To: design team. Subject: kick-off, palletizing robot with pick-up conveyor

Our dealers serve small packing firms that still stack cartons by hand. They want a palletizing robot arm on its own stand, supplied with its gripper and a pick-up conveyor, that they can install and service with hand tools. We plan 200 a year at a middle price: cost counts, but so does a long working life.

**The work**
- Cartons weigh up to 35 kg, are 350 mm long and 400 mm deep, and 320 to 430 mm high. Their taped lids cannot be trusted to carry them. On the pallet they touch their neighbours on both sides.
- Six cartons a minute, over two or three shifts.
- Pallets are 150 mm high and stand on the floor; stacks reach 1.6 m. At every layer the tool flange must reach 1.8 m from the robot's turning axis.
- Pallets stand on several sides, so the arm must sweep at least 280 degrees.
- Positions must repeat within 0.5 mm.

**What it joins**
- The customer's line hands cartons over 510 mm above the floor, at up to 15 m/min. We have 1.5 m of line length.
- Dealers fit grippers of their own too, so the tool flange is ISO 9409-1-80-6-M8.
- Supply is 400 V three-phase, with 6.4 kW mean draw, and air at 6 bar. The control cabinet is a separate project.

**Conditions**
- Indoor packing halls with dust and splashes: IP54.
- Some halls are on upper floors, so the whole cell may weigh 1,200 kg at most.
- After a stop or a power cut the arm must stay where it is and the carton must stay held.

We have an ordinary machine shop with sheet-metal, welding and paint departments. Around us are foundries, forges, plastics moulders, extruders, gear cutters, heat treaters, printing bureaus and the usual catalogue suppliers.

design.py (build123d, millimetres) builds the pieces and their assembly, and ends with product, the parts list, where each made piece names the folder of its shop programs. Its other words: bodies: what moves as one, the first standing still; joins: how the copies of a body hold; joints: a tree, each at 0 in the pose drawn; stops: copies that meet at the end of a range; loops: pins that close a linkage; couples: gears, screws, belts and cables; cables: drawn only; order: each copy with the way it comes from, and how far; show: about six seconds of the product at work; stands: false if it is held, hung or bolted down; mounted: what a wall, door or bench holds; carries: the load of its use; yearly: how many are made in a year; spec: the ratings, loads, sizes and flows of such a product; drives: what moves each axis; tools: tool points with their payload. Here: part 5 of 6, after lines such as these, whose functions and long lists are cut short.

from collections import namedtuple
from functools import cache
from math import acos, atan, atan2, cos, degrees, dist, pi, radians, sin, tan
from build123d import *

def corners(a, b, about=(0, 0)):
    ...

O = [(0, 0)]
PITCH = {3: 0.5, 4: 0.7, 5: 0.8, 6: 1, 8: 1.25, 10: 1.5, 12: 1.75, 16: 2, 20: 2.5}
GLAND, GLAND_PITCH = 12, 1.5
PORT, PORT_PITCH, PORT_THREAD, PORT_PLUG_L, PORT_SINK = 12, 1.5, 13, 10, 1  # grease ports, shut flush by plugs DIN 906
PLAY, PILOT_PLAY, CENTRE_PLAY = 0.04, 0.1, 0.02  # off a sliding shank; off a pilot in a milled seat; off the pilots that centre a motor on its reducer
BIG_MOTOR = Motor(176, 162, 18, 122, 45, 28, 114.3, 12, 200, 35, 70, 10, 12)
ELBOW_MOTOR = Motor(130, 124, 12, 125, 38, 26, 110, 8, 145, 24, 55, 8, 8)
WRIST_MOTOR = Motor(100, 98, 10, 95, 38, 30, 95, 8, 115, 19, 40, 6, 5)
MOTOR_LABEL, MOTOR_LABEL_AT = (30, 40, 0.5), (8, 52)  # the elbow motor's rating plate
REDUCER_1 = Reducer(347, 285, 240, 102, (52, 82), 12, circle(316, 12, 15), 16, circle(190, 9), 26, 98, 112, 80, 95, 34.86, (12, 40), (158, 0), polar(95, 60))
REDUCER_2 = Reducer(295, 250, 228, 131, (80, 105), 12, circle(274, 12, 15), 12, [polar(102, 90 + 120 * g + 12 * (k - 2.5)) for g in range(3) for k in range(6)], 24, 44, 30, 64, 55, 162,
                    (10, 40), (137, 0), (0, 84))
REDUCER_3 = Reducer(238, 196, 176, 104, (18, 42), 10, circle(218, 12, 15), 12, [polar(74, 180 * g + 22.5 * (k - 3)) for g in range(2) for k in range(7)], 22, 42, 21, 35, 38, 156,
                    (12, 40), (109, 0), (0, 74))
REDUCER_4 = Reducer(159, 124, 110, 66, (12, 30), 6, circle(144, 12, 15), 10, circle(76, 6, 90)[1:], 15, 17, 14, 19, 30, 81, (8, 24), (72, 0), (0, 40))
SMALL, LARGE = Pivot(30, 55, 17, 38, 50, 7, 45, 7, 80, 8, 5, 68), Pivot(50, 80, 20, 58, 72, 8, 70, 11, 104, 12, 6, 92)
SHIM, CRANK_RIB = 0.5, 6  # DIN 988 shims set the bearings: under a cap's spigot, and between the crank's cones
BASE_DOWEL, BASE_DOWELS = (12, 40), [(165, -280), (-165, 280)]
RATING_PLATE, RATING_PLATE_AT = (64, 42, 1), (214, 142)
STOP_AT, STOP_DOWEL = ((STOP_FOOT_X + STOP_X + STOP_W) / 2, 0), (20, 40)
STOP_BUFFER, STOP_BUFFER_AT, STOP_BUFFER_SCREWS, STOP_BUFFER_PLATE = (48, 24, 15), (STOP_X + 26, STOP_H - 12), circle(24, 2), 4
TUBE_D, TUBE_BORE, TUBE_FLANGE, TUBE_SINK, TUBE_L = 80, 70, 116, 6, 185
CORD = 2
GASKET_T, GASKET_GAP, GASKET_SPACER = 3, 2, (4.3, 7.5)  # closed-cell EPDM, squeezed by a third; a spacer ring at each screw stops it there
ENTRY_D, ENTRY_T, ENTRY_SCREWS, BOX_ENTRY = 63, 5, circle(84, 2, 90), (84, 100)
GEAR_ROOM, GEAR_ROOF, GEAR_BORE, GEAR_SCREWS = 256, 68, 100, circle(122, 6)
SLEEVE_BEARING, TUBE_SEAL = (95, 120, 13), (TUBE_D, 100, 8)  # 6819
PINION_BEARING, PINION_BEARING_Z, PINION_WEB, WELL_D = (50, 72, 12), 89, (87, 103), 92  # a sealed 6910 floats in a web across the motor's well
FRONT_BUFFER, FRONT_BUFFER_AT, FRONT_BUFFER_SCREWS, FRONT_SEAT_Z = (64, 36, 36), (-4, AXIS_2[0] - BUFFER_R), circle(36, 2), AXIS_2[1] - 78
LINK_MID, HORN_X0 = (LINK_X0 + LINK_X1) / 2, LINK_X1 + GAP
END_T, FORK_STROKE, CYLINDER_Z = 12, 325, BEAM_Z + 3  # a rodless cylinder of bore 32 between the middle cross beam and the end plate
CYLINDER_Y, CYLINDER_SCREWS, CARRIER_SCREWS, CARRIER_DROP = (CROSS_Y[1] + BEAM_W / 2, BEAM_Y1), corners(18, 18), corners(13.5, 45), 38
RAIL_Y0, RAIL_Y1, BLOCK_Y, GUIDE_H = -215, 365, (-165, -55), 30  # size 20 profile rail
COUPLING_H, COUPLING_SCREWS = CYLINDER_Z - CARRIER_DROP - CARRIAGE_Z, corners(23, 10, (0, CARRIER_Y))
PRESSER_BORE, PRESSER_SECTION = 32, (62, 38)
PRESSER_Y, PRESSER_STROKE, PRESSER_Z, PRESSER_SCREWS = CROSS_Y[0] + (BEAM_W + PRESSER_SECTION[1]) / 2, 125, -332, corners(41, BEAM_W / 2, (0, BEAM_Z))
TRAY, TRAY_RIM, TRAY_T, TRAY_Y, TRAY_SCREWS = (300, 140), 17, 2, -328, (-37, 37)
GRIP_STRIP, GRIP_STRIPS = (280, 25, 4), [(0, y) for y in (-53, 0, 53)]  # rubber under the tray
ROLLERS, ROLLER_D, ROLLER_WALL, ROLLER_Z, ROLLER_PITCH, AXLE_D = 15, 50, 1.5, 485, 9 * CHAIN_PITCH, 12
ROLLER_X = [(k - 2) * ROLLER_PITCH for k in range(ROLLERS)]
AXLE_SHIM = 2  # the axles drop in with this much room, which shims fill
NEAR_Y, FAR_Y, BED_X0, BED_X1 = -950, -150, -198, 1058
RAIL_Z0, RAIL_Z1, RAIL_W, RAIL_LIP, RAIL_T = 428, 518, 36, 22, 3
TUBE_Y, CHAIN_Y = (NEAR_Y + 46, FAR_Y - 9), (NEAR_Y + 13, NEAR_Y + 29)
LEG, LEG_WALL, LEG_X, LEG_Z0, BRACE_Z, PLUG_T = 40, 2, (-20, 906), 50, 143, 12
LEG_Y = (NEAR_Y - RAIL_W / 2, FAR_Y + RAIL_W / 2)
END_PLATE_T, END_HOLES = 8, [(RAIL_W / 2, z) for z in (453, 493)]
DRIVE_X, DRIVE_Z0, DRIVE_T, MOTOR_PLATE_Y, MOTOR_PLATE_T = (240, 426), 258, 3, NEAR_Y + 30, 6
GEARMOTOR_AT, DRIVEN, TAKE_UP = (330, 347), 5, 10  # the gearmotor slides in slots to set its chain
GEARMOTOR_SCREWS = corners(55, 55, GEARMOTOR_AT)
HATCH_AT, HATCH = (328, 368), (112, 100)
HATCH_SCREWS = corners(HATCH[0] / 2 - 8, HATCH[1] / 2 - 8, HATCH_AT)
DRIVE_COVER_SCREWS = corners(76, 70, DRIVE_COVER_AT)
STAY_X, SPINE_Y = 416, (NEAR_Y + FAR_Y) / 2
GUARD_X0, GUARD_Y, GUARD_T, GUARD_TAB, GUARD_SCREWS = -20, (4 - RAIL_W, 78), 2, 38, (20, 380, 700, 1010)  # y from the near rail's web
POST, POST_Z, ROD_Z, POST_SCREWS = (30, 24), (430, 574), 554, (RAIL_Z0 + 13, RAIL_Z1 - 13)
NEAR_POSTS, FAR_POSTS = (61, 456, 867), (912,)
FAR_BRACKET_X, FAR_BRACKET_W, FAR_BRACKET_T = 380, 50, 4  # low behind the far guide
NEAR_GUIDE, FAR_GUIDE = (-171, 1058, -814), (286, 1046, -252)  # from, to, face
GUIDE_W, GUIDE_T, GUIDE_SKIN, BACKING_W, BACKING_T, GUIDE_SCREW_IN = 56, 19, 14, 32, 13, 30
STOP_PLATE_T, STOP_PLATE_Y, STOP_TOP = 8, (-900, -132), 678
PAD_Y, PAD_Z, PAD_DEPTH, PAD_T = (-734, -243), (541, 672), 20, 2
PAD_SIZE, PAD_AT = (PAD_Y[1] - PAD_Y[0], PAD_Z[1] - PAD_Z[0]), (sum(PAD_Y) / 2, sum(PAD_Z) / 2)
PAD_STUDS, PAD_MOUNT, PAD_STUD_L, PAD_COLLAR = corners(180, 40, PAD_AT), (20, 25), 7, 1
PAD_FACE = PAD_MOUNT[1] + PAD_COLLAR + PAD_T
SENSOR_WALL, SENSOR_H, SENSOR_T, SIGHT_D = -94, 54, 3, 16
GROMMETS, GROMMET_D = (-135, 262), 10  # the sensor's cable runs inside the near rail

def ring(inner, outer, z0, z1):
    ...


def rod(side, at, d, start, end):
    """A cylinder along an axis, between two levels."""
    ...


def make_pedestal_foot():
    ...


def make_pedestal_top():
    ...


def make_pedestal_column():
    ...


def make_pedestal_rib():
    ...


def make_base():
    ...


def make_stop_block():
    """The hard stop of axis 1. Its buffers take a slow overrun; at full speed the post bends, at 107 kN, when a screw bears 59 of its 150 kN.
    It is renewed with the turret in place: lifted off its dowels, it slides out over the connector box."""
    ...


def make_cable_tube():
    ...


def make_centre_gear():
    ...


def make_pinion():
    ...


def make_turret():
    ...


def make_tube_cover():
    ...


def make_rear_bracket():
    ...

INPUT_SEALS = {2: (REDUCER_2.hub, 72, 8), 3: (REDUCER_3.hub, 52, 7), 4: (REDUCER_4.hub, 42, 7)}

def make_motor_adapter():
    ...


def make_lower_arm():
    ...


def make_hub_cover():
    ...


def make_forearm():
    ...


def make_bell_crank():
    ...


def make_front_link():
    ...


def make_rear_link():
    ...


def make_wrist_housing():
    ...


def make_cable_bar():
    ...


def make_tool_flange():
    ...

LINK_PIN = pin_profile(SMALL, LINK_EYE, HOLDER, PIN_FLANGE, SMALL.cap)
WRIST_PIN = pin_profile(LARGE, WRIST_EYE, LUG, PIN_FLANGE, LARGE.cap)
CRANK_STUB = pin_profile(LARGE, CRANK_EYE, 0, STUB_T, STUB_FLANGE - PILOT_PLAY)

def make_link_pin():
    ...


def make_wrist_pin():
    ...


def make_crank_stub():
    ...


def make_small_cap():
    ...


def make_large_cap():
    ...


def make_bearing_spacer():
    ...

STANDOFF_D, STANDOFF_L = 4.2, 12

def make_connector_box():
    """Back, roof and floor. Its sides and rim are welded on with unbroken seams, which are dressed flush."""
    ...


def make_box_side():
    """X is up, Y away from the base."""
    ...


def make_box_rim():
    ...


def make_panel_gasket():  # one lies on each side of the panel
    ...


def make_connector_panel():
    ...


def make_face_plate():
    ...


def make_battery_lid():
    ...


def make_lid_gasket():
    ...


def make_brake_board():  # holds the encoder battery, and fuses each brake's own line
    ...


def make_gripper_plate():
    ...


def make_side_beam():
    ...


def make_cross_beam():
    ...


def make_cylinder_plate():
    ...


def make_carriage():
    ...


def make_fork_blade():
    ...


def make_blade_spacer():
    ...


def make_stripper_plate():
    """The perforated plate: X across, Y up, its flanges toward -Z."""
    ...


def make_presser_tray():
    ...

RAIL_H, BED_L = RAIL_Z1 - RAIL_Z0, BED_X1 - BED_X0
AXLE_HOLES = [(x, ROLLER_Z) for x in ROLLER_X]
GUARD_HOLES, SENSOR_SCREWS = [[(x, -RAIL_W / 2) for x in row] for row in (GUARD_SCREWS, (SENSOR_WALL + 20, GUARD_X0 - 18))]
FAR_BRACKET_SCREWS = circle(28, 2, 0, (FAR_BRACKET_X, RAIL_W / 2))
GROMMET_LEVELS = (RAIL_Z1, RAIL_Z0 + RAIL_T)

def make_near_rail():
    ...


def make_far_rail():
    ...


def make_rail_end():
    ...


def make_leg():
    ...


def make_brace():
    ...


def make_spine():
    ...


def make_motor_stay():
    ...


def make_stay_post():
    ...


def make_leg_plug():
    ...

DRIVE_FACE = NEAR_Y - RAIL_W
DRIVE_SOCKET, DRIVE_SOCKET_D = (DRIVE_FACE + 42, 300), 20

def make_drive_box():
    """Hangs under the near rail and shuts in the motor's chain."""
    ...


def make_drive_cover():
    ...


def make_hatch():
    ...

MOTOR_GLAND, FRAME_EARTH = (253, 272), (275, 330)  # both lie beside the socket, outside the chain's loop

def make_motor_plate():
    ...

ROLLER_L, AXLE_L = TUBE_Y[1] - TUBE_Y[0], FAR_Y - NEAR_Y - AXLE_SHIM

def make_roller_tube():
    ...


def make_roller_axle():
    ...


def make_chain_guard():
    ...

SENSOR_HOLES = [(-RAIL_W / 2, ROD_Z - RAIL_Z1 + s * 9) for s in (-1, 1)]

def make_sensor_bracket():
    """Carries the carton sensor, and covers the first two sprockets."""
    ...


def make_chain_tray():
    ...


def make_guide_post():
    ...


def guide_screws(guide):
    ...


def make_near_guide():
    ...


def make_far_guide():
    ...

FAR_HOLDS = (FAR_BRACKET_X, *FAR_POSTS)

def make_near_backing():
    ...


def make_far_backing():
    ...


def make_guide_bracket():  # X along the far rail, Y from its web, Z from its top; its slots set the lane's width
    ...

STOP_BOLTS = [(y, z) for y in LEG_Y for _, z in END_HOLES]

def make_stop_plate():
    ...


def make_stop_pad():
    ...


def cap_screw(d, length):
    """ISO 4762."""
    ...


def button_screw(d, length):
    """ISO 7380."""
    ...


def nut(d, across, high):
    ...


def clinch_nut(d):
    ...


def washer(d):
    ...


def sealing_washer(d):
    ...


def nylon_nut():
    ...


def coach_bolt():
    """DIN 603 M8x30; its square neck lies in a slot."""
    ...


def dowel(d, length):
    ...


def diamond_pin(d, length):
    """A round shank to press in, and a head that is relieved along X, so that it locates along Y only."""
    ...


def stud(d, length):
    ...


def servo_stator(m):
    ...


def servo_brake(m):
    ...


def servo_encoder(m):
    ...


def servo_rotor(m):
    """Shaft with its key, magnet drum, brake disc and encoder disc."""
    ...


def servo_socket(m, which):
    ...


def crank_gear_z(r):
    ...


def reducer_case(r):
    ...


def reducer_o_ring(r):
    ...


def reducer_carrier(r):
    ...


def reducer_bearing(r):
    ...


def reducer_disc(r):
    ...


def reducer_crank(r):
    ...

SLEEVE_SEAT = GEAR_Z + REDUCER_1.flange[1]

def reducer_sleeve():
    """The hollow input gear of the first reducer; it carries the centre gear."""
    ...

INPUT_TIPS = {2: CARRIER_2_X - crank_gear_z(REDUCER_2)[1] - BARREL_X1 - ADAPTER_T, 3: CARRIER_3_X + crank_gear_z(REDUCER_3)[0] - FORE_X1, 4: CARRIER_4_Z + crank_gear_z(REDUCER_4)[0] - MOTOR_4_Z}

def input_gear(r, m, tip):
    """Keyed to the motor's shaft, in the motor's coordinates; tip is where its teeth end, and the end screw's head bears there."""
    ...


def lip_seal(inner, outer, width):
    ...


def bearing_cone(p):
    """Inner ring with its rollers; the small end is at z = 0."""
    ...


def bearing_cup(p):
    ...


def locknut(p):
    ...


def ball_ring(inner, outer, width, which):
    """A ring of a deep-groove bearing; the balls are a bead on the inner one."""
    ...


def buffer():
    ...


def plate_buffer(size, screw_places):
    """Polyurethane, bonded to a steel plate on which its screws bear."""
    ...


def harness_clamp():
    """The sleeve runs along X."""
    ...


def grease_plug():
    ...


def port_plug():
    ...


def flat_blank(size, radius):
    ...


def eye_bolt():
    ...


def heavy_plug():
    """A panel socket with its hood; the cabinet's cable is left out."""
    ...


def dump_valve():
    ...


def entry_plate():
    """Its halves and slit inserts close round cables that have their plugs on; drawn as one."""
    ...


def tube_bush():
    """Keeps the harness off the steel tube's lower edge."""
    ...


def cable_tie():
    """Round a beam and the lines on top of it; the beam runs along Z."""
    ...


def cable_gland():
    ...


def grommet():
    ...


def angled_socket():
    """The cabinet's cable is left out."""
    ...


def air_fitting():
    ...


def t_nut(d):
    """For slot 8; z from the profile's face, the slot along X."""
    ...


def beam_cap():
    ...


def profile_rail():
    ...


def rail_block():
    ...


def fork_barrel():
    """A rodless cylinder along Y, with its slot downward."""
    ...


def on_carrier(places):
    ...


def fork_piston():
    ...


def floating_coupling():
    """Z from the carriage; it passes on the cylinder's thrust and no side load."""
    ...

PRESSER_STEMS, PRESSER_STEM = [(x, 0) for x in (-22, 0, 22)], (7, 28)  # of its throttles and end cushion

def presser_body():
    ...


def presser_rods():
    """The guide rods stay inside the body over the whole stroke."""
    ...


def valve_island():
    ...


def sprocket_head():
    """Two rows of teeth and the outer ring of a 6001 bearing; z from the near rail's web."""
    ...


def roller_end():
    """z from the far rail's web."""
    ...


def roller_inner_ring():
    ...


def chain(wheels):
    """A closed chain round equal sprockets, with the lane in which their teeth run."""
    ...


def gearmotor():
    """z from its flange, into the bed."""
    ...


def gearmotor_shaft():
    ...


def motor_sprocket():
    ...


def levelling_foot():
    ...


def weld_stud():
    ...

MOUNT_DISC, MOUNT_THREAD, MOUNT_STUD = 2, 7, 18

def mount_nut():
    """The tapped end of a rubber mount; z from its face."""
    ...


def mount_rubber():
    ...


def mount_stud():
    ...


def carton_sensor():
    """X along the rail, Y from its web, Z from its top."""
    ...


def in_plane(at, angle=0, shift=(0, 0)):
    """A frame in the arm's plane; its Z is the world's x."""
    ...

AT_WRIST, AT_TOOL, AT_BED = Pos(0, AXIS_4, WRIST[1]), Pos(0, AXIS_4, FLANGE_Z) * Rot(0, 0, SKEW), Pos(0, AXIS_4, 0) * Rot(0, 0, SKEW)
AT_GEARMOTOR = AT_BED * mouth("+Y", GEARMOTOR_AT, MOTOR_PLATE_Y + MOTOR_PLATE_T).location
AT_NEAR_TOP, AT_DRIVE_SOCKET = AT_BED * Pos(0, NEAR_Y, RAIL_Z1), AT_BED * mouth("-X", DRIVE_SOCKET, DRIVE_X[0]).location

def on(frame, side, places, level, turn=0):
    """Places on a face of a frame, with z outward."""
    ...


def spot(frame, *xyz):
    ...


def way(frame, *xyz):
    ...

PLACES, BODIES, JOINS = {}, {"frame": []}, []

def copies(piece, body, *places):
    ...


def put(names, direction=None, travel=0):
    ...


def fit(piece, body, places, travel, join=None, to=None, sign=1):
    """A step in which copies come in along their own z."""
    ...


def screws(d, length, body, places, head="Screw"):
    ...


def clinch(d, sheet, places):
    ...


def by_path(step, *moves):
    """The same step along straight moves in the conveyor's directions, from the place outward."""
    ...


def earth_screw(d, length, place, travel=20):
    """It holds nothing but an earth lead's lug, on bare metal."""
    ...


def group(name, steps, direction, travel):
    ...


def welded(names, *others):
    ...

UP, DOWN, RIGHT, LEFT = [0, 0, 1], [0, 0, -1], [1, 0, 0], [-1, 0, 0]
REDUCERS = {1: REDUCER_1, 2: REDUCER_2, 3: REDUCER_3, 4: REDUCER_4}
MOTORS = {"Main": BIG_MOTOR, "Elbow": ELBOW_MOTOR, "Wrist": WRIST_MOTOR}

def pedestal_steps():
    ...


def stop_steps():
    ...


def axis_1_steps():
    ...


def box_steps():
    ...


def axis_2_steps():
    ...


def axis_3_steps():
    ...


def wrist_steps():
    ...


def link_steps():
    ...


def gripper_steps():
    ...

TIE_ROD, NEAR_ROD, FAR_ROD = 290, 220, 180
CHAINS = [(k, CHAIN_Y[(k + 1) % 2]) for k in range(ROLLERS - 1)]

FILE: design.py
def conveyor_steps():
    c = AT_BED
    along, across, back, near = way(c, 1, 0, 0), way(c, 0, 1, 0), way(c, -1, 0, 0), way(c, 0, -1, 0)
    spine = copies("Spine", "frame", *on(c, "+X", [(SPINE_Y, BRACE_Z)], LEG_X[0] + LEG / 2, 180))
    braces = welded(copies("Brace", "frame", *on(c, "+Y", [(x, BRACE_Z) for x in LEG_X], LEG_Y[0] + LEG / 2)), *spine)
    rails = copies("Near rail", "frame", c * Pos(0, NEAR_Y)) + copies("Far rail", "frame", c * Pos(0, FAR_Y))
    steps = [put(spine), put(braces, UP, 60)]
    for y, rail_name, out, s, posts_x, top_nuts in zip(LEG_Y, rails, (near, across), (-1, 1), (NEAR_POSTS, FAR_POSTS), ((5, GUARD_HOLES + SENSOR_SCREWS), (6, FAR_BRACKET_SCREWS))):
        legs = welded(copies("Leg", "frame", *[c * Pos(x, y, LEG_Z0) * Rot(0, 0, 90) for x in LEG_X]), rail_name)
        plugs = copies("Leg plug", "frame", *[c * Pos(x, y, LEG_Z0 - PLUG_T) for x in LEG_X])
        JOINS.extend([leg, other, "weld"] for others in (plugs, braces) for leg, other in zip(legs, others))
        ends = welded(copies("Rail end", "frame", *on(c, "+X", [(y - RAIL_W / 2, RAIL_Z0)], BED_X0 - END_PLATE_T), *on(c, "+X", [(y - RAIL_W / 2, RAIL_Z0)], BED_X1)), rail_name)
        web, middle = PLACES[rail_name[:-2]][0], RAIL_Z1 - RAIL_H / 2
        nuts = [by_path(clinch(6, rail_name, on(web, "+-"[s > 0] + "Y", [(x, z) for x in posts_x], s * (RAIL_W - RAIL_T))), (0, -6 * s, 0), (0, 0, middle - z), (0, RAIL_W * s, 0)) for z in POST_SCREWS]
        nuts.append(by_path(clinch(top_nuts[0], rail_name, on(web, "-Z", top_nuts[1], RAIL_Z1 - RAIL_T)), (0, 0, middle - RAIL_Z1), (0, RAIL_W * s, 0)))
        steps += [put(legs, out, 60), put(plugs, DOWN, 20), *group(rail_name[:-2].lower(), [put([rail_name]), *nuts], UP, 60), put(ends[:1], back, 20), put(ends[1:], along, 20)]
    box, tray = welded(copies("Drive box", "frame", c), rails[0]), welded(copies("Chain tray", "frame", AT_NEAR_TOP), rails[0])
    plate = welded(copies("Motor plate", "frame", *on(c, "-Y", O, MOTOR_PLATE_Y + MOTOR_PLATE_T)), *box)
    post = welded(copies("Stay post", "frame", c * Pos(STAY_X, SPINE_Y, BRACE_Z + LEG / 2)), *spine)
    stay = welded(copies("Motor stay", "frame", *on(c, "+Y", [(STAY_X, DRIVE_Z0 + LEG / 2)], MOTOR_PLATE_Y + MOTOR_PLATE_T)), *plate, *post)
    feet = [(x, y) for y in LEG_Y for x in LEG_X]
    steps += [*group("drive box", [put(box), clinch(5, box[0], on(c, "+Y", DRIVE_COVER_SCREWS, DRIVE_FACE + DRIVE_T))], near, 80), put(plate, UP, 200), put(post, UP, 60), put(stay, UP, 300), put(tray, UP, 100),
              fit("Foot nut", "frame", on(c, "-Z", feet, LEG_Z0 - PLUG_T), 20), fit("Levelling foot", "frame", on(c, "+Z", feet, 0), 60, sign=-1)]
    top, bottom = [fit("Grommet", "frame", [c * Pos(x, NEAR_Y - RAIL_W / 2, z)], 20, "press", rails[0]) for x, z in zip(GROMMETS, GROMMET_LEVELS)]
    steps += [top, by_path(bottom, (0, 0, RAIL_H / 2), (0, -RAIL_W, 0)), fit("Conveyor socket", "frame", [AT_DRIVE_SOCKET], 30),
              by_path(fit("Socket nut", "frame", on(c, "+X", [DRIVE_SOCKET], DRIVE_X[0] + DRIVE_T), 0), (HATCH_AT[0] - DRIVE_X[0], 0, 0), (0, 0, HATCH_AT[1] - DRIVE_SOCKET[1]), (0, -80, 0)),
              fit("Cable gland", "frame", on(c, "+Y", [MOTOR_GLAND], MOTOR_PLATE_Y + MOTOR_PLATE_T), 20), *earth_screw(5, 6, on(c, "-Y", [FRAME_EARTH], MOTOR_PLATE_Y)[0], 80)]
    steps += [by_path(fit("Coach bolt", "frame", on(c, "-Y", [(x, z)], MOTOR_PLATE_Y), 0), (0, -36, 0), (HATCH_AT[0] - x, 0, HATCH_AT[1] - z), (0, -70, 0)) for x, z in GEARMOTOR_SCREWS]
    drive = [put(copies("Gearmotor", "frame", AT_GEARMOTOR) + copies("Gearmotor shaft", "gearmotor shaft", AT_GEARMOTOR)), fit("Motor sprocket", "gearmotor shaft", [AT_GEARMOTOR], 40, "press", "Gearmotor shaft-1", -1)]
    steps += [*group("gearmotor", drive, across, 60), fit("Nylon nut", "frame", on(AT_GEARMOTOR, "+Z", corners(55, 55), 12), 25)]
    for k, at in enumerate(AXLE_HOLES):
        body, head, tail = f"roller {k + 1}", on(c, "+Y", [at], NEAR_Y)[0], on(c, "-Y", [at], FAR_Y)[0]
        tube = copies("Roller tube", body, head * Pos(0, 0, TUBE_Y[0] - NEAR_Y))
        sprocket, cup = copies("Sprocket head", body, head), copies("Roller end", body, tail)
        JOINS.extend([name, tube[0], "press"] for name in sprocket + cup)
        bench = [put(tube), put(sprocket + copies("Head inner ring", "frame", head), near, 30), put(cup + copies("End inner ring", "frame", tail * Pos(0, 0, AXLE_SHIM)), across, 30), fit("Roller axle", "frame", [head], AXLE_L + 10)]
        steps += group(body, bench, UP, 80)
    steps += [screws(8, 16, "frame", on(c, "-Y", AXLE_HOLES, NEAR_Y - RAIL_T), "Button screw"), put(copies("Axle shim", "frame", *on(c, "-Y", AXLE_HOLES, FAR_Y)), UP, 60),
              screws(8, 16, "frame", on(c, "+Y", AXLE_HOLES, FAR_Y + RAIL_T), "Button screw")]
    for k, y in CHAINS:  # each is closed by its spring link
        steps.append({"put": copies("Drive chain" if k == DRIVEN else "Roller chain", "frame", *on(c, "-Y", [AXLE_HOLES[k]], y)), "in_place": "opened"})
    cover = [put(copies("Drive cover", "frame", *on(c, "-Y", O, DRIVE_FACE))), clinch(5, "Drive cover-1", on(c, "+Y", HATCH_SCREWS, DRIVE_FACE))]
    steps += [*group("drive cover", cover, near, 40), screws(5, 10, "frame", on(c, "-Y", DRIVE_COVER_SCREWS, DRIVE_FACE - DRIVE_T), "Button screw"),
              fit("Hatch", "frame", on(c, "-Y", O, DRIVE_FACE - DRIVE_T), 20), screws(5, 10, "frame", on(c, "-Y", HATCH_SCREWS, DRIVE_FACE - 2 * DRIVE_T), "Button screw"),
              fit("Chain guard", "frame", [AT_NEAR_TOP], 60), screws(5, 10, "frame", on(AT_NEAR_TOP, "+Z", GUARD_HOLES, GUARD_T), "Button screw")]
    sensor = [put(copies("Sensor bracket", "frame", AT_NEAR_TOP)), put(copies("Carton sensor", "frame", AT_NEAR_TOP), back, 20), screws(3, 10, "frame", on(AT_NEAR_TOP, "+X", SENSOR_HOLES, SENSOR_WALL + SENSOR_T))]
    steps += [*group("sensor", sensor, UP, 40), screws(5, 10, "frame", on(AT_NEAR_TOP, "+Z", SENSOR_SCREWS, SENSOR_T), "Button screw")]
    for name, guide, posts_x, lip, s, length in (("Near", NEAR_GUIDE, NEAR_POSTS, NEAR_Y - RAIL_W, -1, NEAR_ROD), ("Far", FAR_GUIDE, FAR_POSTS, FAR_Y + RAIL_W, 1, FAR_ROD)):
        side, inner, out = "-+"[s > 0] + "Y", "+-"[s > 0] + "Y", (near, across)[s > 0]
        at, rods = c * Plane((guide[0], guide[2], ROD_Z), x_dir=(0, 0, -s), z_dir=(1, 0, 0)).location, [(x, ROD_Z) for x in posts_x]
        bench = [put(copies(name + " backing", "frame", at)), put(copies(name + " guide", "frame", at), way(at, 0, -1, 0), 30), screws(4, 20, "frame", on(at, "+Y", guide_screws(guide), GUIDE_SKIN + BACKING_T - 2)),
                 fit(name + " guide rod", "frame", on(c, side, rods, guide[2] + s * (GUIDE_SKIN + 1 + length)), 30),
                 fit("Nut M10", "frame", on(c, side, rods, guide[2] + s * (GUIDE_SKIN + BACKING_T - 2)), length + 10), fit("Nut M10", "frame", on(c, inner, rods, lip), length, sign=-1)]
        steps += [put(copies("Guide post", "frame", *[c * Pos(x, lip + s * POST[1] / 2, POST_Z[0]) for x in posts_x]), out, 30),
                  screws(6, 35, "frame", on(c, side, [(x, z) for x in posts_x for z in POST_SCREWS], lip + s * POST[1])),
                  *group(name.lower() + " guide", bench, [-v for v in out], 90), fit("Nut M10", "frame", on(c, side, rods, lip + s * POST[1]), 60)]
    far_top = c * Pos(0, FAR_Y, RAIL_Z1)
    steps += [fit("Guide bracket", "frame", [far_top], 60), screws(6, 12, "frame", on(far_top, "+Z", FAR_BRACKET_SCREWS, FAR_BRACKET_T), "Button screw"),
              screws(10, 16, "frame", on(c, "+Y", [(FAR_BRACKET_X, ROD_Z)], FAR_GUIDE[2] + GUIDE_SKIN + BACKING_T + FAR_BRACKET_T))]
    stop_x = BED_X0 - END_PLATE_T
    pad = copies("Stop pad", "frame", *on(c, "-X", [PAD_AT], stop_x + PAD_FACE))
    mounts = [[copies(f"Pad mount {part}", "frame", at)[0] for part in ("nut", "rubber", "stud")] for at in on(c, "-X", PAD_STUDS, stop_x + PAD_MOUNT[1])]
    JOINS.extend([rubber, end, "glue"] for nut, rubber, stud in mounts for end in (nut, stud))  # bonded by the mount's maker
    stop = [put(pad), fit("Weld stud", "frame", on(c, "-X", PAD_STUDS, stop_x + PAD_FACE - PAD_T), 40, "weld", pad[0]), *[put(mount, back, 45) for mount in mounts],
            put(copies("Stop plate", "frame", *on(c, "+X", O, stop_x - STOP_PLATE_T)), back, 30), fit("Nut M6", "frame", on(c, "-X", PAD_STUDS, stop_x - STOP_PLATE_T), 25)]
    steps += [*group("end stop", stop, back, 60), screws(8, 16, "frame", on(c, "-X", STOP_BOLTS, stop_x - STOP_PLATE_T), "Button screw")]
    return group("conveyor", steps, near, 400)


ORDER = [*pedestal_steps(), *axis_1_steps(), *box_steps(), *stop_steps(), *axis_2_steps(), *axis_3_steps(), *wrist_steps(), *link_steps(), *gripper_steps(), *conveyor_steps()]


def placed(piece, shape):
    return [place * shape for place in PLACES[piece]]


DRIVE_WHEELS = [(0, 0), (ROLLER_PITCH, 0), (GEARMOTOR_AT[0] - ROLLER_X[DRIVEN], GEARMOTOR_AT[1] - ROLLER_Z)]


if __name__ == "__main__":
    assembly = Compound(children=[
        *placed("Pedestal foot", make_pedestal_foot()),  # Pedestal foot
        *placed("Pedestal column", make_pedestal_column()),  # Pedestal column
        *placed("Pedestal top", make_pedestal_top()),  # Pedestal top
        *placed("Pedestal rib", make_pedestal_rib()),  # Pedestal rib
        *placed("Turret", make_turret()),  # Turret
        *placed("Reducer 1 case", reducer_case(REDUCER_1)),  # Reducer 1 case
        *placed("Reducer 1 O-ring", reducer_o_ring(REDUCER_1)),  # Reducer 1 O-ring
        *placed("Reducer 1 carrier", reducer_carrier(REDUCER_1)),  # Reducer 1 carrier
        *placed("Reducer 1 main bearing", reducer_bearing(REDUCER_1)),  # Reducer 1 main bearing
        *placed("Reducer 1 first disc", reducer_disc(REDUCER_1)),  # Reducer 1 first disc
        *placed("Reducer 1 second disc", reducer_disc(REDUCER_1)),  # Reducer 1 second disc
        *placed("Reducer 1 crankshaft", reducer_crank(REDUCER_1)),  # Reducer 1 crankshaft
        *placed("Reducer 1 input sleeve", reducer_sleeve()),  # Reducer 1 input sleeve
        *placed("Centre gear", make_centre_gear()),  # Centre gear
        *placed("Grease plug", grease_plug()),  # Grease plug
        *placed("Port plug", port_plug()),  # Port plug
        *placed("Dowel 12x40", dowel(12, 40)),  # Dowel 12x40
        *placed("Diamond pin 12x40", diamond_pin(12, 40)),  # Diamond pin 12x40
        *placed("Tube seal", lip_seal(*TUBE_SEAL)),  # Tube seal
        *placed("Sleeve bearing outer", ball_ring(*SLEEVE_BEARING, "outer")),  # Sleeve bearing outer

        *placed("Sleeve bearing inner", ball_ring(*SLEEVE_BEARING, "inner")),  # Sleeve bearing inner
        *placed("Screw M12x50", cap_screw(12, 50)),  # Screw M12x50
        *placed("Base", make_base()),  # Base
        *placed("Cable tube", make_cable_tube()),  # Cable tube
        *placed("Tube bush", tube_bush()),  # Tube bush
        *placed("Tube O-ring", Solid.make_torus((TUBE_FLANGE - CORD) / 2, CORD / 2)),  # Tube O-ring
        *placed("Stop block", make_stop_block()),  # Stop block
        *placed("Dowel 20x40", dowel(20, 40)),  # Dowel 20x40
        *placed("Diamond pin 20x40", diamond_pin(20, 40)),  # Diamond pin 20x40
        *placed("Stop buffer", plate_buffer(STOP_BUFFER, STOP_BUFFER_SCREWS)),  # Stop buffer
        *placed("Shoulder buffer", plate_buffer(FRONT_BUFFER, FRONT_BUFFER_SCREWS)),  # Shoulder buffer
        *placed("Rating plate", flat_blank(RATING_PLATE, 3)),  # Rating plate
        *placed("Washer M6", washer(6)),  # Washer M6
        *placed("Button screw M6x12", button_screw(6, 12)),  # Button screw M6x12
        *placed("Eye bolt", eye_bolt()),  # Eye bolt
        *placed("Screw M16x45", cap_screw(16, 45)),  # Screw M16x45
        *placed("Tube cover", make_tube_cover()),  # Tube cover
        *placed("Screw M20x45", cap_screw(20, 45)),  # Screw M20x45
        *placed("Button screw M6x10", button_screw(6, 10)),  # Button screw M6x10
        *placed("Entry plate", entry_plate()),  # Entry plate
        *placed("Main motor stator", servo_stator(BIG_MOTOR)),  # Main motor stator
        *placed("Main motor brake", servo_brake(BIG_MOTOR)),  # Main motor brake
        *placed("Main motor encoder", servo_encoder(BIG_MOTOR)),  # Main motor encoder
        *placed("Main motor power socket", servo_socket(BIG_MOTOR, 0)),  # Main motor power socket
        *placed("Main motor signal socket", servo_socket(BIG_MOTOR, 1)),  # Main motor signal socket
        *placed("Main motor rotor", servo_rotor(BIG_MOTOR)),  # Main motor rotor
        *placed("Pinion", make_pinion()),  # Pinion
        *placed("Pinion bearing inner", ball_ring(*PINION_BEARING, "inner")),  # Pinion bearing inner
        *placed("Pinion bearing outer", ball_ring(*PINION_BEARING, "outer")),  # Pinion bearing outer
        *placed("Screw M12x60", cap_screw(12, 60)),  # Screw M12x60
        *placed("Screw M12x40", cap_screw(12, 40)),  # Screw M12x40
        *placed("Connector box", make_connector_box()),  # Connector box
        *placed("Box side", make_box_side()),  # Box side
        *placed("Box rim", make_box_rim()),  # Box rim
        *placed("Panel gasket", make_panel_gasket()),  # Panel gasket
        *placed("Lid gasket", make_lid_gasket()),  # Lid gasket
        *placed("Gasket spacer", ring(*GASKET_SPACER, 0, GASKET_GAP)),  # Gasket spacer
        *placed("Dump valve", dump_valve()),  # Dump valve
        *placed("Button screw M4x10", button_screw(4, 10)),  # Button screw M4x10
        *placed("Button screw M4x16", button_screw(4, 16)),  # Button screw M4x16
        *placed("Clinch nut M5", clinch_nut(5)),  # Clinch nut M5
        *placed("Standoff", ring(3, STANDOFF_D, 0, STANDOFF_L)),  # Standoff
        *placed("Brake board", make_brake_board()),  # Brake board
        *placed("Screw M3x6", cap_screw(3, 6)),  # Screw M3x6
        *placed("Connector panel", make_connector_panel()),  # Connector panel
        *placed("Face plate", make_face_plate()),  # Face plate
        *placed("Clinch nut M4", clinch_nut(4)),  # Clinch nut M4
        *placed("Nut M6", nut(6, 10, 5.2)),  # Nut M6
        *placed("Heavy plug", heavy_plug()),  # Heavy plug
        *placed("Screw M4x12", cap_screw(4, 12)),  # Screw M4x12
        *placed("Air fitting", air_fitting()),  # Air fitting
        *placed("Fitting nut", nut(16, 24, 8)),  # Fitting nut
        *placed("Battery lid", make_battery_lid()),  # Battery lid
        *placed("Button screw M4x8", button_screw(4, 8)),  # Button screw M4x8
        *placed("Button screw M6x16", button_screw(6, 16)),  # Button screw M6x16
        *placed("Button screw M5x10", button_screw(5, 10)),  # Button screw M5x10
        *placed("Harness clamp", harness_clamp()),  # Harness clamp
        *placed("Screw M6x16", cap_screw(6, 16)),  # Screw M6x16
        *placed("Lower arm", make_lower_arm()),  # Lower arm
        *placed("Reducer 2 case", reducer_case(REDUCER_2)),  # Reducer 2 case
        *placed("Reducer 2 O-ring", reducer_o_ring(REDUCER_2)),  # Reducer 2 O-ring
        *placed("Reducer 2 carrier", reducer_carrier(REDUCER_2)),  # Reducer 2 carrier
        *placed("Reducer 2 main bearing", reducer_bearing(REDUCER_2)),  # Reducer 2 main bearing
        *placed("Reducer 2 first disc", reducer_disc(REDUCER_2)),  # Reducer 2 first disc
        *placed("Reducer 2 second disc", reducer_disc(REDUCER_2)),  # Reducer 2 second disc
        *placed("Reducer 2 crankshaft", reducer_crank(REDUCER_2)),  # Reducer 2 crankshaft
        *placed("Hub cover", make_hub_cover()),  # Hub cover
        *placed("Screw M12x12", cap_screw(12, 12)),  # Screw M12x12
        *placed("Buffer", buffer()),  # Buffer
        *placed("Screw M8x30", cap_screw(8, 30)),  # Screw M8x30
        *placed("Screw M6x20", cap_screw(6, 20)),  # Screw M6x20
        *placed("Motor adapter", make_motor_adapter()),  # Motor adapter
        *placed("Dowel 10x40", dowel(10, 40)),  # Dowel 10x40
        *placed("Diamond pin 10x40", diamond_pin(10, 40)),  # Diamond pin 10x40
        *placed("Rear bracket", make_rear_bracket()),  # Rear bracket
        *placed("Screw M12x70", cap_screw(12, 70)),  # Screw M12x70
        *placed("Screw M12x45", cap_screw(12, 45)),  # Screw M12x45
        *placed("Screw M8x40", cap_screw(8, 40)),  # Screw M8x40
        *placed("Input seal 2", lip_seal(*INPUT_SEALS[2])),  # Input seal 2
        *placed("Reducer 2 input gear", input_gear(REDUCER_2, BIG_MOTOR, INPUT_TIPS[2])),  # Reducer 2 input gear
        *placed("Sealing washer 12", sealing_washer(12)),  # Sealing washer 12
        *placed("Forearm", make_forearm()),  # Forearm
        *placed("Reducer 3 case", reducer_case(REDUCER_3)),  # Reducer 3 case
        *placed("Reducer 3 O-ring", reducer_o_ring(REDUCER_3)),  # Reducer 3 O-ring
        *placed("Reducer 3 carrier", reducer_carrier(REDUCER_3)),  # Reducer 3 carrier
        *placed("Reducer 3 main bearing", reducer_bearing(REDUCER_3)),  # Reducer 3 main bearing
        *placed("Reducer 3 first disc", reducer_disc(REDUCER_3)),  # Reducer 3 first disc
        *placed("Reducer 3 second disc", reducer_disc(REDUCER_3)),  # Reducer 3 second disc
        *placed("Reducer 3 crankshaft", reducer_crank(REDUCER_3)),  # Reducer 3 crankshaft
        *placed("Screw M10x45", cap_screw(10, 45)),  # Screw M10x45
        *placed("Input seal 3", lip_seal(*INPUT_SEALS[3])),  # Input seal 3
        *placed("Large seal", lip_seal(LARGE.shank, LARGE.seal, LARGE.seal_w)),  # Large seal
        *placed("Large bearing cup", bearing_cup(LARGE)),  # Large bearing cup
        *placed("Large bearing cone", bearing_cone(LARGE)),  # Large bearing cone
        *placed("Bearing spacer", make_bearing_spacer()),  # Bearing spacer
        *placed("Large shim", ring(LARGE.nut, LARGE.outer - PILOT_PLAY, 0, SHIM)),  # Large shim
        *placed("Elbow motor stator", servo_stator(ELBOW_MOTOR)),  # Elbow motor stator
        *placed("Elbow motor brake", servo_brake(ELBOW_MOTOR)),  # Elbow motor brake
        *placed("Elbow motor encoder", servo_encoder(ELBOW_MOTOR)),  # Elbow motor encoder
        *placed("Elbow motor power socket", servo_socket(ELBOW_MOTOR, 0)),  # Elbow motor power socket
        *placed("Elbow motor signal socket", servo_socket(ELBOW_MOTOR, 1)),  # Elbow motor signal socket
        *placed("Elbow motor rotor", servo_rotor(ELBOW_MOTOR)),  # Elbow motor rotor
        *placed("Elbow motor rating plate", flat_blank(MOTOR_LABEL, 2)),  # Elbow motor rating plate
        *placed("Reducer 3 input gear", input_gear(REDUCER_3, ELBOW_MOTOR, INPUT_TIPS[3])),  # Reducer 3 input gear
        *placed("Sealing washer 8", sealing_washer(8)),  # Sealing washer 8
        *placed("Screw M8x90", cap_screw(8, 90)),  # Screw M8x90
        *placed("Washer M12", washer(12)),  # Washer M12
        *placed("Screw M8x25", cap_screw(8, 25)),  # Screw M8x25
        *placed("Wrist housing", make_wrist_housing()),  # Wrist housing
        *placed("Reducer 4 case", reducer_case(REDUCER_4)),  # Reducer 4 case
        *placed("Reducer 4 O-ring", reducer_o_ring(REDUCER_4)),  # Reducer 4 O-ring
        *placed("Reducer 4 carrier", reducer_carrier(REDUCER_4)),  # Reducer 4 carrier
        *placed("Reducer 4 main bearing", reducer_bearing(REDUCER_4)),  # Reducer 4 main bearing
        *placed("Reducer 4 first disc", reducer_disc(REDUCER_4)),  # Reducer 4 first disc
        *placed("Reducer 4 second disc", reducer_disc(REDUCER_4)),  # Reducer 4 second disc
        *placed("Reducer 4 crankshaft", reducer_crank(REDUCER_4)),  # Reducer 4 crankshaft
        *placed("Screw M6x30", cap_screw(6, 30)),  # Screw M6x30
        *placed("Tool flange", make_tool_flange()),  # Tool flange
        *placed("Screw M10x30", cap_screw(10, 30)),  # Screw M10x30
        *placed("Input seal 4", lip_seal(*INPUT_SEALS[4])),  # Input seal 4
        *placed("Wrist motor stator", servo_stator(WRIST_MOTOR)),  # Wrist motor stator
        *placed("Wrist motor brake", servo_brake(WRIST_MOTOR)),  # Wrist motor brake
        *placed("Wrist motor encoder", servo_encoder(WRIST_MOTOR)),  # Wrist motor encoder
        *placed("Wrist motor power socket", servo_socket(WRIST_MOTOR, 0)),  # Wrist motor power socket
        *placed("Wrist motor signal socket", servo_socket(WRIST_MOTOR, 1)),  # Wrist motor signal socket
        *placed("Wrist motor rotor", servo_rotor(WRIST_MOTOR)),  # Wrist motor rotor
        *placed("Reducer 4 input gear", input_gear(REDUCER_4, WRIST_MOTOR, INPUT_TIPS[4])),  # Reducer 4 input gear
        *placed("Sealing washer 5", sealing_washer(5)),  # Sealing washer 5
        *placed("Screw M5x75", cap_screw(5, 75)),  # Screw M5x75
        *placed("Screw M5x16", cap_screw(5, 16)),  # Screw M5x16
        *placed("Cable bar", make_cable_bar()),  # Cable bar
        *placed("Button screw M6x20", button_screw(6, 20)),  # Button screw M6x20
        *placed("Wrist pin", make_wrist_pin()),  # Wrist pin
        *placed("Large locknut", locknut(LARGE)),  # Large locknut
        *placed("Large cap", make_large_cap()),  # Large cap
        *placed("Screw M6x25", cap_screw(6, 25)),  # Screw M6x25
        *placed("Bell crank", make_bell_crank()),  # Bell crank
        *placed("Crank stub", make_crank_stub()),  # Crank stub
        *placed("Crank seal", lip_seal(LARGE.shank, LARGE.outer, LARGE.seal_w)),  # Crank seal
        *placed("Crank shims", ring(LARGE.bore + PILOT_PLAY, 62, 0, CRANK_RIB)),  # Crank shims
        *placed("Rear link", make_rear_link()),  # Rear link
        *placed("Small seal", lip_seal(SMALL.shank, SMALL.seal, SMALL.seal_w)),  # Small seal
        *placed("Small bearing cup", bearing_cup(SMALL)),  # Small bearing cup
        *placed("Small bearing cone", bearing_cone(SMALL)),  # Small bearing cone
        *placed("Small shim", ring(SMALL.nut, SMALL.outer - PILOT_PLAY, 0, SHIM)),  # Small shim
        *placed("Link pin", make_link_pin()),  # Link pin
        *placed("Screw M5x20", cap_screw(5, 20)),  # Screw M5x20
        *placed("Small locknut", locknut(SMALL)),  # Small locknut
        *placed("Small cap", make_small_cap()),  # Small cap
        *placed("Front link", make_front_link()),  # Front link
        *placed("Cross beam", make_cross_beam()),  # Cross beam
        *placed("T-nut M5", t_nut(5)),  # T-nut M5
        *placed("Presser cylinder", presser_body()),  # Presser cylinder
        *placed("Presser stem", rod("Z", (0, 0), PRESSER_STEM[0], 0, PRESSER_STEM[1])),  # Presser stem
        *placed("Presser rods", presser_rods()),  # Presser rods
        *placed("Presser tray", make_presser_tray()),  # Presser tray
        *placed("Grip strip", flat_blank(GRIP_STRIP, 0)),  # Grip strip
        *placed("T-nut M6", t_nut(6)),  # T-nut M6
        *placed("Stripper plate", make_stripper_plate()),  # Stripper plate
        *placed("Side beam", make_side_beam()),  # Side beam
        *placed("Profile rail", profile_rail()),  # Profile rail
        *placed("Rail block", rail_block()),  # Rail block
        *placed("Beam cap", beam_cap()),  # Beam cap
        *placed("Button screw M8x40", button_screw(8, 40)),  # Button screw M8x40
        *placed("Fork blade", make_fork_blade()),  # Fork blade
        *placed("Tie rod", stud(10, TIE_ROD)),  # Tie rod
        *placed("Nut M10", nut(10, 16, 8.4)),  # Nut M10
        *placed("Blade spacer", make_blade_spacer()),  # Blade spacer
        *placed("Carriage", make_carriage()),  # Carriage
        *placed("Fork cylinder", fork_barrel()),  # Fork cylinder
        *placed("Fork piston", fork_piston()),  # Fork piston
        *placed("Floating coupling", floating_coupling()),  # Floating coupling
        *placed("Cylinder plate", make_cylinder_plate()),  # Cylinder plate
        *placed("Button screw M6x45", button_screw(6, 45)),  # Button screw M6x45
        *placed("Gripper plate", make_gripper_plate()),  # Gripper plate
        *placed("Valve island", valve_island()),  # Valve island
        *placed("Diamond pin 8x24", diamond_pin(8, 24)),  # Diamond pin 8x24
        *placed("Cable tie", cable_tie()),  # Cable tie
        *placed("Spine", make_spine()),  # Spine
        *placed("Brace", make_brace()),  # Brace
        *placed("Near rail", make_near_rail()),  # Near rail
        *placed("Far rail", make_far_rail()),  # Far rail
        *placed("Leg", make_leg()),  # Leg
        *placed("Leg plug", make_leg_plug()),  # Leg plug
        *placed("Rail end", make_rail_end()),  # Rail end
        *placed("Clinch nut M6", clinch_nut(6)),  # Clinch nut M6
        *placed("Drive box", make_drive_box()),  # Drive box
        *placed("Chain tray", make_chain_tray()),  # Chain tray
        *placed("Motor plate", make_motor_plate()),  # Motor plate
        *placed("Stay post", make_stay_post()),  # Stay post
        *placed("Motor stay", make_motor_stay()),  # Motor stay
        *placed("Foot nut", nut(12, 18, 6)),  # Foot nut
        *placed("Levelling foot", levelling_foot()),  # Levelling foot
        *placed("Grommet", grommet()),  # Grommet
        *placed("Conveyor socket", angled_socket()),  # Conveyor socket
        *placed("Socket nut", nut(20, 30, 10)),  # Socket nut
        *placed("Cable gland", cable_gland()),  # Cable gland
        *placed("Washer M5", washer(5)),  # Washer M5
        *placed("Button screw M5x6", button_screw(5, 6)),  # Button screw M5x6
        *placed("Coach bolt", coach_bolt()),  # Coach bolt
        *placed("Gearmotor", gearmotor()),  # Gearmotor
        *placed("Gearmotor shaft", gearmotor_shaft()),  # Gearmotor shaft
        *placed("Motor sprocket", motor_sprocket()),  # Motor sprocket
        *placed("Nylon nut", nylon_nut()),  # Nylon nut
        *placed("Roller tube", make_roller_tube()),  # Roller tube
        *placed("Sprocket head", sprocket_head()),  # Sprocket head
        *placed("Roller end", roller_end()),  # Roller end
        *placed("Head inner ring", roller_inner_ring()),  # Head inner ring
        *placed("End inner ring", roller_inner_ring()),  # End inner ring
        *placed("Roller axle", make_roller_axle()),  # Roller axle
        *placed("Axle shim", ring(8 + PILOT_PLAY, 14, 0, AXLE_SHIM)),  # Axle shim
        *placed("Button screw M8x16", button_screw(8, 16)),  # Button screw M8x16
        *placed("Roller chain", chain(DRIVE_WHEELS[:2])),  # Roller chain
        *placed("Drive chain", chain(DRIVE_WHEELS)),  # Drive chain
        *placed("Drive cover", make_drive_cover()),  # Drive cover
        *placed("Hatch", make_hatch()),  # Hatch
        *placed("Chain guard", make_chain_guard()),  # Chain guard
        *placed("Sensor bracket", make_sensor_bracket()),  # Sensor bracket
        *placed("Carton sensor", carton_sensor()),  # Carton sensor
        *placed("Screw M3x10", cap_screw(3, 10)),  # Screw M3x10
        *placed("Near backing", make_near_backing()),  # Near backing
        *placed("Near guide", make_near_guide()),  # Near guide
        *placed("Screw M4x20", cap_screw(4, 20)),  # Screw M4x20
        *placed("Near guide rod", stud(10, NEAR_ROD)),  # Near guide rod
        *placed("Guide post", make_guide_post()),  # Guide post
        *placed("Screw M6x35", cap_screw(6, 35)),  # Screw M6x35
        *placed("Far backing", make_far_backing()),  # Far backing
        *placed("Far guide", make_far_guide()),  # Far guide
        *placed("Far guide rod", stud(10, FAR_ROD)),  # Far guide rod
        *placed("Guide bracket", make_guide_bracket()),  # Guide bracket
        *placed("Screw M10x16", cap_screw(10, 16)),  # Screw M10x16
        *placed("Stop pad", make_stop_pad()),  # Stop pad
        *placed("Weld stud", weld_stud()),  # Weld stud
        *placed("Pad mount nut", mount_nut()),  # Pad mount nut
        *placed("Pad mount rubber", mount_rubber()),  # Pad mount rubber
        *placed("Pad mount stud", mount_stud()),  # Pad mount stud
        *placed("Stop plate", make_stop_plate()),  # Stop plate
    ])

# ---------------------------------------------------------------- the product
YELLOW, STEEL, BLACK = "#f2b21c paint", "steel", "#1a1b1e paint"
IRON, S235, ALLOY, ALU, INOX = "ductile iron", "mild steel S235", "alloy steel 42CrMo4", "aluminium 6061-T6", "stainless steel 304"
# The foundry solution-treats and ages the A356 castings to T6 before they are machined
MADE = {
    (S235, "#c9ccd0 paint"): ["Pedestal foot", "Pedestal top", "Pedestal column", "Pedestal rib"],
    (IRON, YELLOW): ["Base", "Turret", "Rear bracket", "Bell crank", "Rear link", "Front link"],
    ("aluminium A356", YELLOW): ["Lower arm", "Forearm", "Wrist housing"],
    (S235, YELLOW): ["Stop block", "Connector box", "Box side", "Box rim", "Connector panel", "Face plate", "Hub cover", "Tube cover", "Cable bar"],
    (ALU, YELLOW): ["Motor adapter"],
    (ALLOY, YELLOW): ["Link pin", "Wrist pin"],
    ("steel C45", YELLOW): ["Small cap", "Large cap"],
    (ALLOY, STEEL): ["Centre gear", "Pinion", "Crank stub"],
    ("steel C45", STEEL): ["Cable tube", "Bearing spacer"],
    ("steel C45", "blackened steel"): ["Tool flange"],
    (S235, BLACK): ["Battery lid"],
    ("foam", "black rubber"): ["Panel gasket", "Lid gasket"],
    ("FR4", "green plastic"): ["Brake board"],
    (ALU, "#1a1b1e aluminium"): ["Gripper plate"],
    ("aluminium 6063-T6", "aluminium"): ["Side beam", "Cross beam", "Near backing", "Far backing"],
    (ALU, "aluminium"): ["Cylinder plate", "Carriage", "Fork blade", "Blade spacer", "Guide post"],
    (INOX, "stainless steel"): ["Stripper plate", "Presser tray", "Stop pad", "Roller tube", "Sensor bracket"],
    (S235, "#e2e4e4 paint"): ["Near rail", "Far rail", "Rail end", "Leg", "Brace", "Spine", "Motor stay", "Stay post", "Leg plug", "Drive box", "Motor plate", "Hatch", "Chain guard", "Chain tray",
                              "Drive cover", "Guide bracket", "Stop plate"],
    (S235, "zinc steel"): ["Roller axle"],
    ("HDPE", "#10dca8 plastic"): ["Near guide", "Far guide"],
}
PIECES = {name: {"folder": name.lower().replace(" ", "_"), "material": material, "finish": finish} for (material, finish), names in MADE.items() for name in names}


def thread(male, d, z0, z1, at=(0, 0), pitch=None):
    return {"male": male, "d": d, "pitch": pitch or PITCH[d], "from": [*at, z0], "to": [*at, z1]}


def buy(piece, name, grams, finish=STEEL, material="steel", threads=()):
    PIECES[piece] = {"bought": name, "finish": finish, "material": material, "grams": grams, **({"threads": list(threads)} if threads else {})}


for piece in PLACES:
    for word, standard, finish in (("Screw ", "ISO4762 ", "blackened steel"), ("Button screw ", "ISO7380 ", "zinc steel"), ("Dowel ", "ISO2338 ", STEEL), ("Nut ", "ISO4032 ", "zinc steel"),
                                   ("Clinch nut ", "CLINCH ", "zinc steel"), ("Washer ", "ISO7089 ", "zinc steel")):
        if piece.startswith(word):
            PIECES[piece] = {"bought": piece.replace(word, standard), "finish": finish}
for piece, name in (("Tie rod", f"ROD M10x{TIE_ROD}"), ("Near guide rod", f"ROD M10x{NEAR_ROD}"), ("Far guide rod", f"ROD M10x{FAR_ROD}"), ("Standoff", f"STANDOFF M3x{STANDOFF_L}"),
                    ("Fitting nut", "ISO4035 M16x1.5"), ("Foot nut", "ISO4035 M12"), ("Socket nut", "ISO4035 M20x1.5"), ("Nylon nut", "ISO7040 M8")):
    PIECES[piece] = {"bought": name, "finish": "zinc steel"}
PIECES["Cable gland"] = {"bought": f"GLAND M{GLAND}", "finish": "black plastic"}
PIECES["Tube O-ring"] = {"bought": f"ORING {TUBE_FLANGE - 2 * CORD}x{CORD}", "finish": "black rubber", "material": "rubber NBR"}
for axis, name, grams in ((1, "hollow cycloidal reducer RV-200C 34.86:1 1960 N m", (20000, 14000, 1200, 3200, 380, 2500)), (2, "cycloidal reducer RV-380N 162:1 3724 N m", (11000, 15000, 1300, 4500, 1300, 850)),
                          (3, "cycloidal reducer RV-160N 156:1 1600 N m", (6600, 7800, 640, 2000, 330, 380)), (4, "cycloidal reducer RV-42N 81:1 412 N m", (2100, 2100, 160, 510, 63, 160))):
    r, (case, carrier, bearing, disc, crank, gear) = REDUCERS[axis], grams
    buy(f"Reducer {axis} case", name, case, YELLOW)
    buy(f"Reducer {axis} carrier", name, carrier, threads=[thread(False, r.bolt, 0, r.thread, at) for at in r.holes])
    for part, each in (("main bearing", bearing), ("first disc", disc), ("second disc", disc), ("crankshaft", crank)):
        buy(f"Reducer {axis} {part}", name, each)
    buy(f"Reducer {axis} O-ring", name, round(r.pilot / 90), "black rubber", "rubber NBR")
    if axis == 1:
        buy("Reducer 1 input sleeve", name, gear, threads=[thread(False, 8, SLEEVE_SEAT, crank_gear_z(r)[1] + 1, at) for at in GEAR_SCREWS])
    else:
        buy(f"Reducer {axis} input gear", name, gear)
        buy(f"Input seal {axis}", "lip seal {}x{}x{}".format(*INPUT_SEALS[axis]), INPUT_SEALS[axis][1] // 4, "black rubber", "rubber NBR")
for size, name, grams in (("Main", "5 kW 23.9 N m, 3000 rpm at most,", 22000), ("Elbow", "3 kW 14.3 N m, 3000 rpm at most,", 12600), ("Wrist", "1 kW 3.2 N m, 5000 rpm at most,", 4400)):
    m, name = MOTORS[size], f"AC servo motor 400 V {name} with 24 V brake and absolute encoder"
    for part, share, finish in (("stator", 0.58, BLACK), ("brake", 0.17, BLACK), ("encoder", 0.03, "black plastic"), ("power socket", 0.007, "aluminium"), ("signal socket", 0.003, "aluminium")):
        buy(f"{size} motor {part}", name, round(share * grams), finish)
    buy(f"{size} motor rotor", name, round(0.21 * grams), threads=[thread(False, m.end_screw, -m.shaft_l, 2.5 * m.end_screw - m.shaft_l)])
buy("Elbow motor rating plate", PIECES["Elbow motor stator"]["bought"], 2, "aluminium", "aluminium")
for size, p, number, grams in (("Small", SMALL, "32006", 170), ("Large", LARGE, "32010", 370)):
    name = f"tapered roller bearing {number} {p.bore}x{p.outer}x{p.width}"
    buy(size + " bearing cone", name, round(0.65 * grams))
    buy(size + " bearing cup", name, round(0.35 * grams))
    buy(size + " seal", f"lip seal {p.shank}x{p.seal}x{p.seal_w}", 15, "black rubber", "rubber NBR")
    buy(size + " shim", f"shim DIN 988 {p.nut}x{p.outer}x{SHIM}", 4)
    buy(size + " locknut", f"self-locking locknut KM{p.bore // 5} M{p.bore}x1.5", round(0.35 * grams), threads=[thread(False, p.bore, 0, p.nut_h, pitch=1.5)])
for piece, profile, p in (("Link pin", LINK_PIN, SMALL), ("Wrist pin", WRIST_PIN, LARGE), ("Crank stub", CRANK_STUB, LARGE)):
    PIECES[piece]["threads"] = [thread(True, p.bore, profile[-1][1], profile[-4][1], pitch=1.5)]
for piece, guide, places in (("Near backing", NEAR_GUIDE, NEAR_POSTS), ("Far backing", FAR_GUIDE, FAR_HOLDS)):
    PIECES[piece]["threads"] = [{"male": False, "d": 10, "pitch": PITCH[10], "from": [0, GUIDE_SKIN + BACKING_T - 2, x - guide[0]], "to": [0, GUIDE_SKIN, x - guide[0]]} for x in places]
for which in ("inner", "outer"):
    buy("Sleeve bearing " + which, "ball bearing 6819 95x120x13", 150)
    buy("Pinion bearing " + which, "ball bearing 6910-2RS 50x72x12", 65)
for d, length in sorted({STOP_DOWEL, BASE_DOWEL, *[r.dowel for r in REDUCERS.values()]}):
    buy(f"Diamond pin {d}x{length}", f"diamond locating pin {d}x{length}, hardened, with a press-fit shank", round(0.005 * d ** 2 * length))
for m in MOTORS.values():
    buy(f"Sealing washer {m.end_screw}", f"bonded sealing washer for a cap screw M{m.end_screw}", m.end_screw ** 2 / 100)
buy("Tube seal", "lip seal {}x{}x{}".format(*TUBE_SEAL), 40, "black rubber", "rubber NBR")
buy("Crank seal", f"lip seal {LARGE.shank}x{LARGE.outer}x{LARGE.seal_w}", 22, "black rubber", "rubber NBR")
buy("Crank shims", f"shim pack DIN 988 {LARGE.bore}x62x{CRANK_RIB}", 50)
buy("Entry plate", f"split cable entry frame {ENTRY_D} mm, screwed, with seven slit inserts and strain relief", 40, "black plastic", "PA6")
buy("Tube bush", f"edge protection bush for a bore of {TUBE_BORE} mm", 20, "black plastic", "PA6")
buy("Cable tie", "cable tie 4.8x250", 1.5, "black plastic", "PA6")
buy("Stop buffer", "polyurethane buffer {}x{}x{} on a steel plate".format(*STOP_BUFFER), 45, "#e8b030 rubber", "TPU")
buy("Shoulder buffer", "polyurethane buffer {}x{}x{}, 92 Shore A, on a steel plate".format(*FRONT_BUFFER), 150, "black rubber", "TPU")
buy("Port plug", f"socket pipe plug DIN 906 M{PORT}x{PORT_PITCH}", 7, YELLOW, threads=[thread(True, PORT, 0, -PORT_PLUG_L, pitch=PORT_PITCH)])
buy("Rating plate", "blank self-adhesive rating plate {}x{}x{}".format(*RATING_PLATE), 7, "aluminium", "aluminium")
buy("Grip strip", "self-adhesive anti-slip rubber strip {}x{}x{}".format(*GRIP_STRIP), 34, "#8a8c8e rubber", "rubber NBR")
buy("Axle shim", f"shim pack DIN 988 8x14x{AXLE_SHIM}", 1.6)
buy("Grommet", f"grommet for a hole of {GROMMET_D} mm", 1, "black rubber", "rubber EPDM")
buy("Conveyor socket", "angled panel socket M23, 8 poles and earth, 9 A 630 V", 110, "chrome", "zinc", [thread(True, DRIVE_SOCKET_D, 0, -14, pitch=1.5)])
buy("Coach bolt", "coach bolt DIN 603 M8x30", 18, "zinc steel", threads=[thread(True, 8, -30, -8)])
buy("Buffer", "polyurethane buffer 34x38x30", 42, "black rubber", "TPU")
buy("Harness clamp", "conduit clamp NW40", 45, "black plastic", "PA6")
buy("Grease plug", "grease plug M10 with bonded seal", 8, YELLOW, threads=[thread(True, 10, 0, -9)])
buy("Eye bolt", "eye bolt DIN 580 M12", 180, "zinc steel", threads=[thread(True, 12, 0, -20)])
buy("Heavy plug", "heavy-duty modular connector size 10B, two levers, with hood and flange gasket, IP65, 40 A 690 V", 380, "#77797f paint", "aluminium")
buy("Air fitting", "bulkhead push-in air fitting 8 mm with sealing ring", 30, "chrome", "brass", [thread(True, 16, 0, -22, pitch=1.5)])
buy("Dump valve", "3/2 solenoid dump valve 24 V 2 W, normally closed, with spool monitor, soft start and 8 mm push-in ports", 220, "#3c4044 paint", "aluminium")
buy("Gasket spacer", "spacer ring {}x{}x{}".format(*GASKET_SPACER, GASKET_GAP), 0.5, "zinc steel")
for d in (5, 6):
    buy(f"T-nut M{d}", f"T-slot nut slot 8 M{d}", 9, "zinc steel", threads=[thread(False, d, -0.6, -7.4)])
buy("Beam cap", "profile end cap 30x60", 7, "black plastic", "PA6")
buy("Profile rail", "linear guide HGR20 580 mm with two blocks HGH20CA", 1280)
buy("Rail block", "linear guide HGR20 580 mm with two blocks HGH20CA", 300, "#12382a plastic", threads=[thread(False, 5, -GUIDE_H, 6 - GUIDE_H, at) for at in corners(16, 18)])
RODLESS = f"rodless air cylinder bore 32 stroke {FORK_STROKE} with end cushions and reed switches"
buy("Fork cylinder", RODLESS, 2000, "aluminium", "aluminium",
    [{**thread(False, 6, 0, 0), "from": [x, y, z], "to": [x, y + depth, z]} for y, depth in zip(CYLINDER_Y, (15, -15)) for x, z in CYLINDER_SCREWS])
buy("Fork piston", RODLESS, 600, "aluminium", "aluminium", [thread(False, 6, -CARRIER_DROP, 10 - CARRIER_DROP, at) for at in on_carrier(CARRIER_SCREWS)])
buy("Floating coupling", "floating mount for a rodless cylinder of bore 32", 380, "zinc steel", threads=[thread(False, 6, 0, 12, at) for at in COUPLING_SCREWS])
GUIDED = f"guided air cylinder bore {PRESSER_BORE} stroke {PRESSER_STROKE} with reed switches"
buy("Presser cylinder", GUIDED, 1150, BLACK, "aluminium")
buy("Presser stem", GUIDED, 8, "chrome")
buy("Presser rods", GUIDED, 600, "chrome",
    threads=[thread(False, 5, PRESSER_Z + TRAY_T, PRESSER_Z + TRAY_T + 10, (x, 0)) for x in TRAY_SCREWS])
buy("Valve island", "valve island, two 5/3 exhaust-centre solenoid valves 24 V 2 W, one with pilot check valves and hand bleed", 520, "#3c4044 paint", "aluminium")
buy("Sprocket head", "roller sprocket head 50 mm, 2 x 16 teeth 06B, with bearing 6001", 390, "zinc steel")
buy("Head inner ring", "roller sprocket head 50 mm, 2 x 16 teeth 06B, with bearing 6001", 35)
buy("Roller end", "roller end 50 mm with bearing 6001", 70, "zinc steel")
buy("End inner ring", "roller end 50 mm with bearing 6001", 35)
buy("Roller chain", "roller chain 06B, 34 links", 130, "blackened steel")
buy("Drive chain", "roller chain 06B, 56 links", 220, "blackened steel")
buy("Gearmotor", "geared AC motor 400 V 200 W 12.5:1 112 rpm 15 N m", 7000, BLACK, "aluminium")
buy("Gearmotor shaft", "geared AC motor 400 V 200 W 12.5:1 112 rpm 15 N m", 90)
buy("Motor sprocket", "sprocket 06B 16 teeth, bore 15 with keyway", 160, "zinc steel")
buy("Levelling foot", "levelling foot 80 mm M12 with anchor holes", 280, "zinc steel", threads=[thread(True, 12, 80, 16)])
buy("Weld stud", f"weld stud M6x{PAD_STUD_L}", 2, "stainless steel", INOX, [thread(True, 6, PAD_STUD_L, PAD_COLLAR)])
RUBBER_MOUNT = "rubber-metal mount {}x{}, M6 nut and stud, 24 N/mm".format(*PAD_MOUNT)
buy("Pad mount nut", RUBBER_MOUNT, 6, "zinc steel", threads=[thread(False, 6, 0, MOUNT_THREAD)])
buy("Pad mount rubber", RUBBER_MOUNT, 7, "black rubber", "rubber NR")
buy("Pad mount stud", RUBBER_MOUNT, 8, "zinc steel", threads=[thread(True, 6, PAD_MOUNT[1] + MOUNT_STUD, PAD_MOUNT[1])])
buy("Carton sensor", "laser photoelectric sensor 24 V 1 W, class 1, range 1 m", 20, "black plastic", "ABS")
PIECES["Carton sensor"]["threads"] = [{"male": False, "d": 3, "pitch": PITCH[3], "from": [SENSOR_WALL, *at], "to": [SENSOR_WALL - 10, *at]} for at in SENSOR_HOLES]


def hinge(name, parent, child, at, axis, **more):
    return {"name": name, "type": "hinge", "on": parent, "moves": child, "at": at, "axis": axis, **more}


def pivot_point(at, shift=(0, 0), x=LINK_MID):
    return spot(in_plane(at, 0, shift), 0, 0, x)


LIFTED = {"shoulder": -24, "elbow": -4}
ROLLER_AXIS = way(AT_BED, 0, -1, 0)
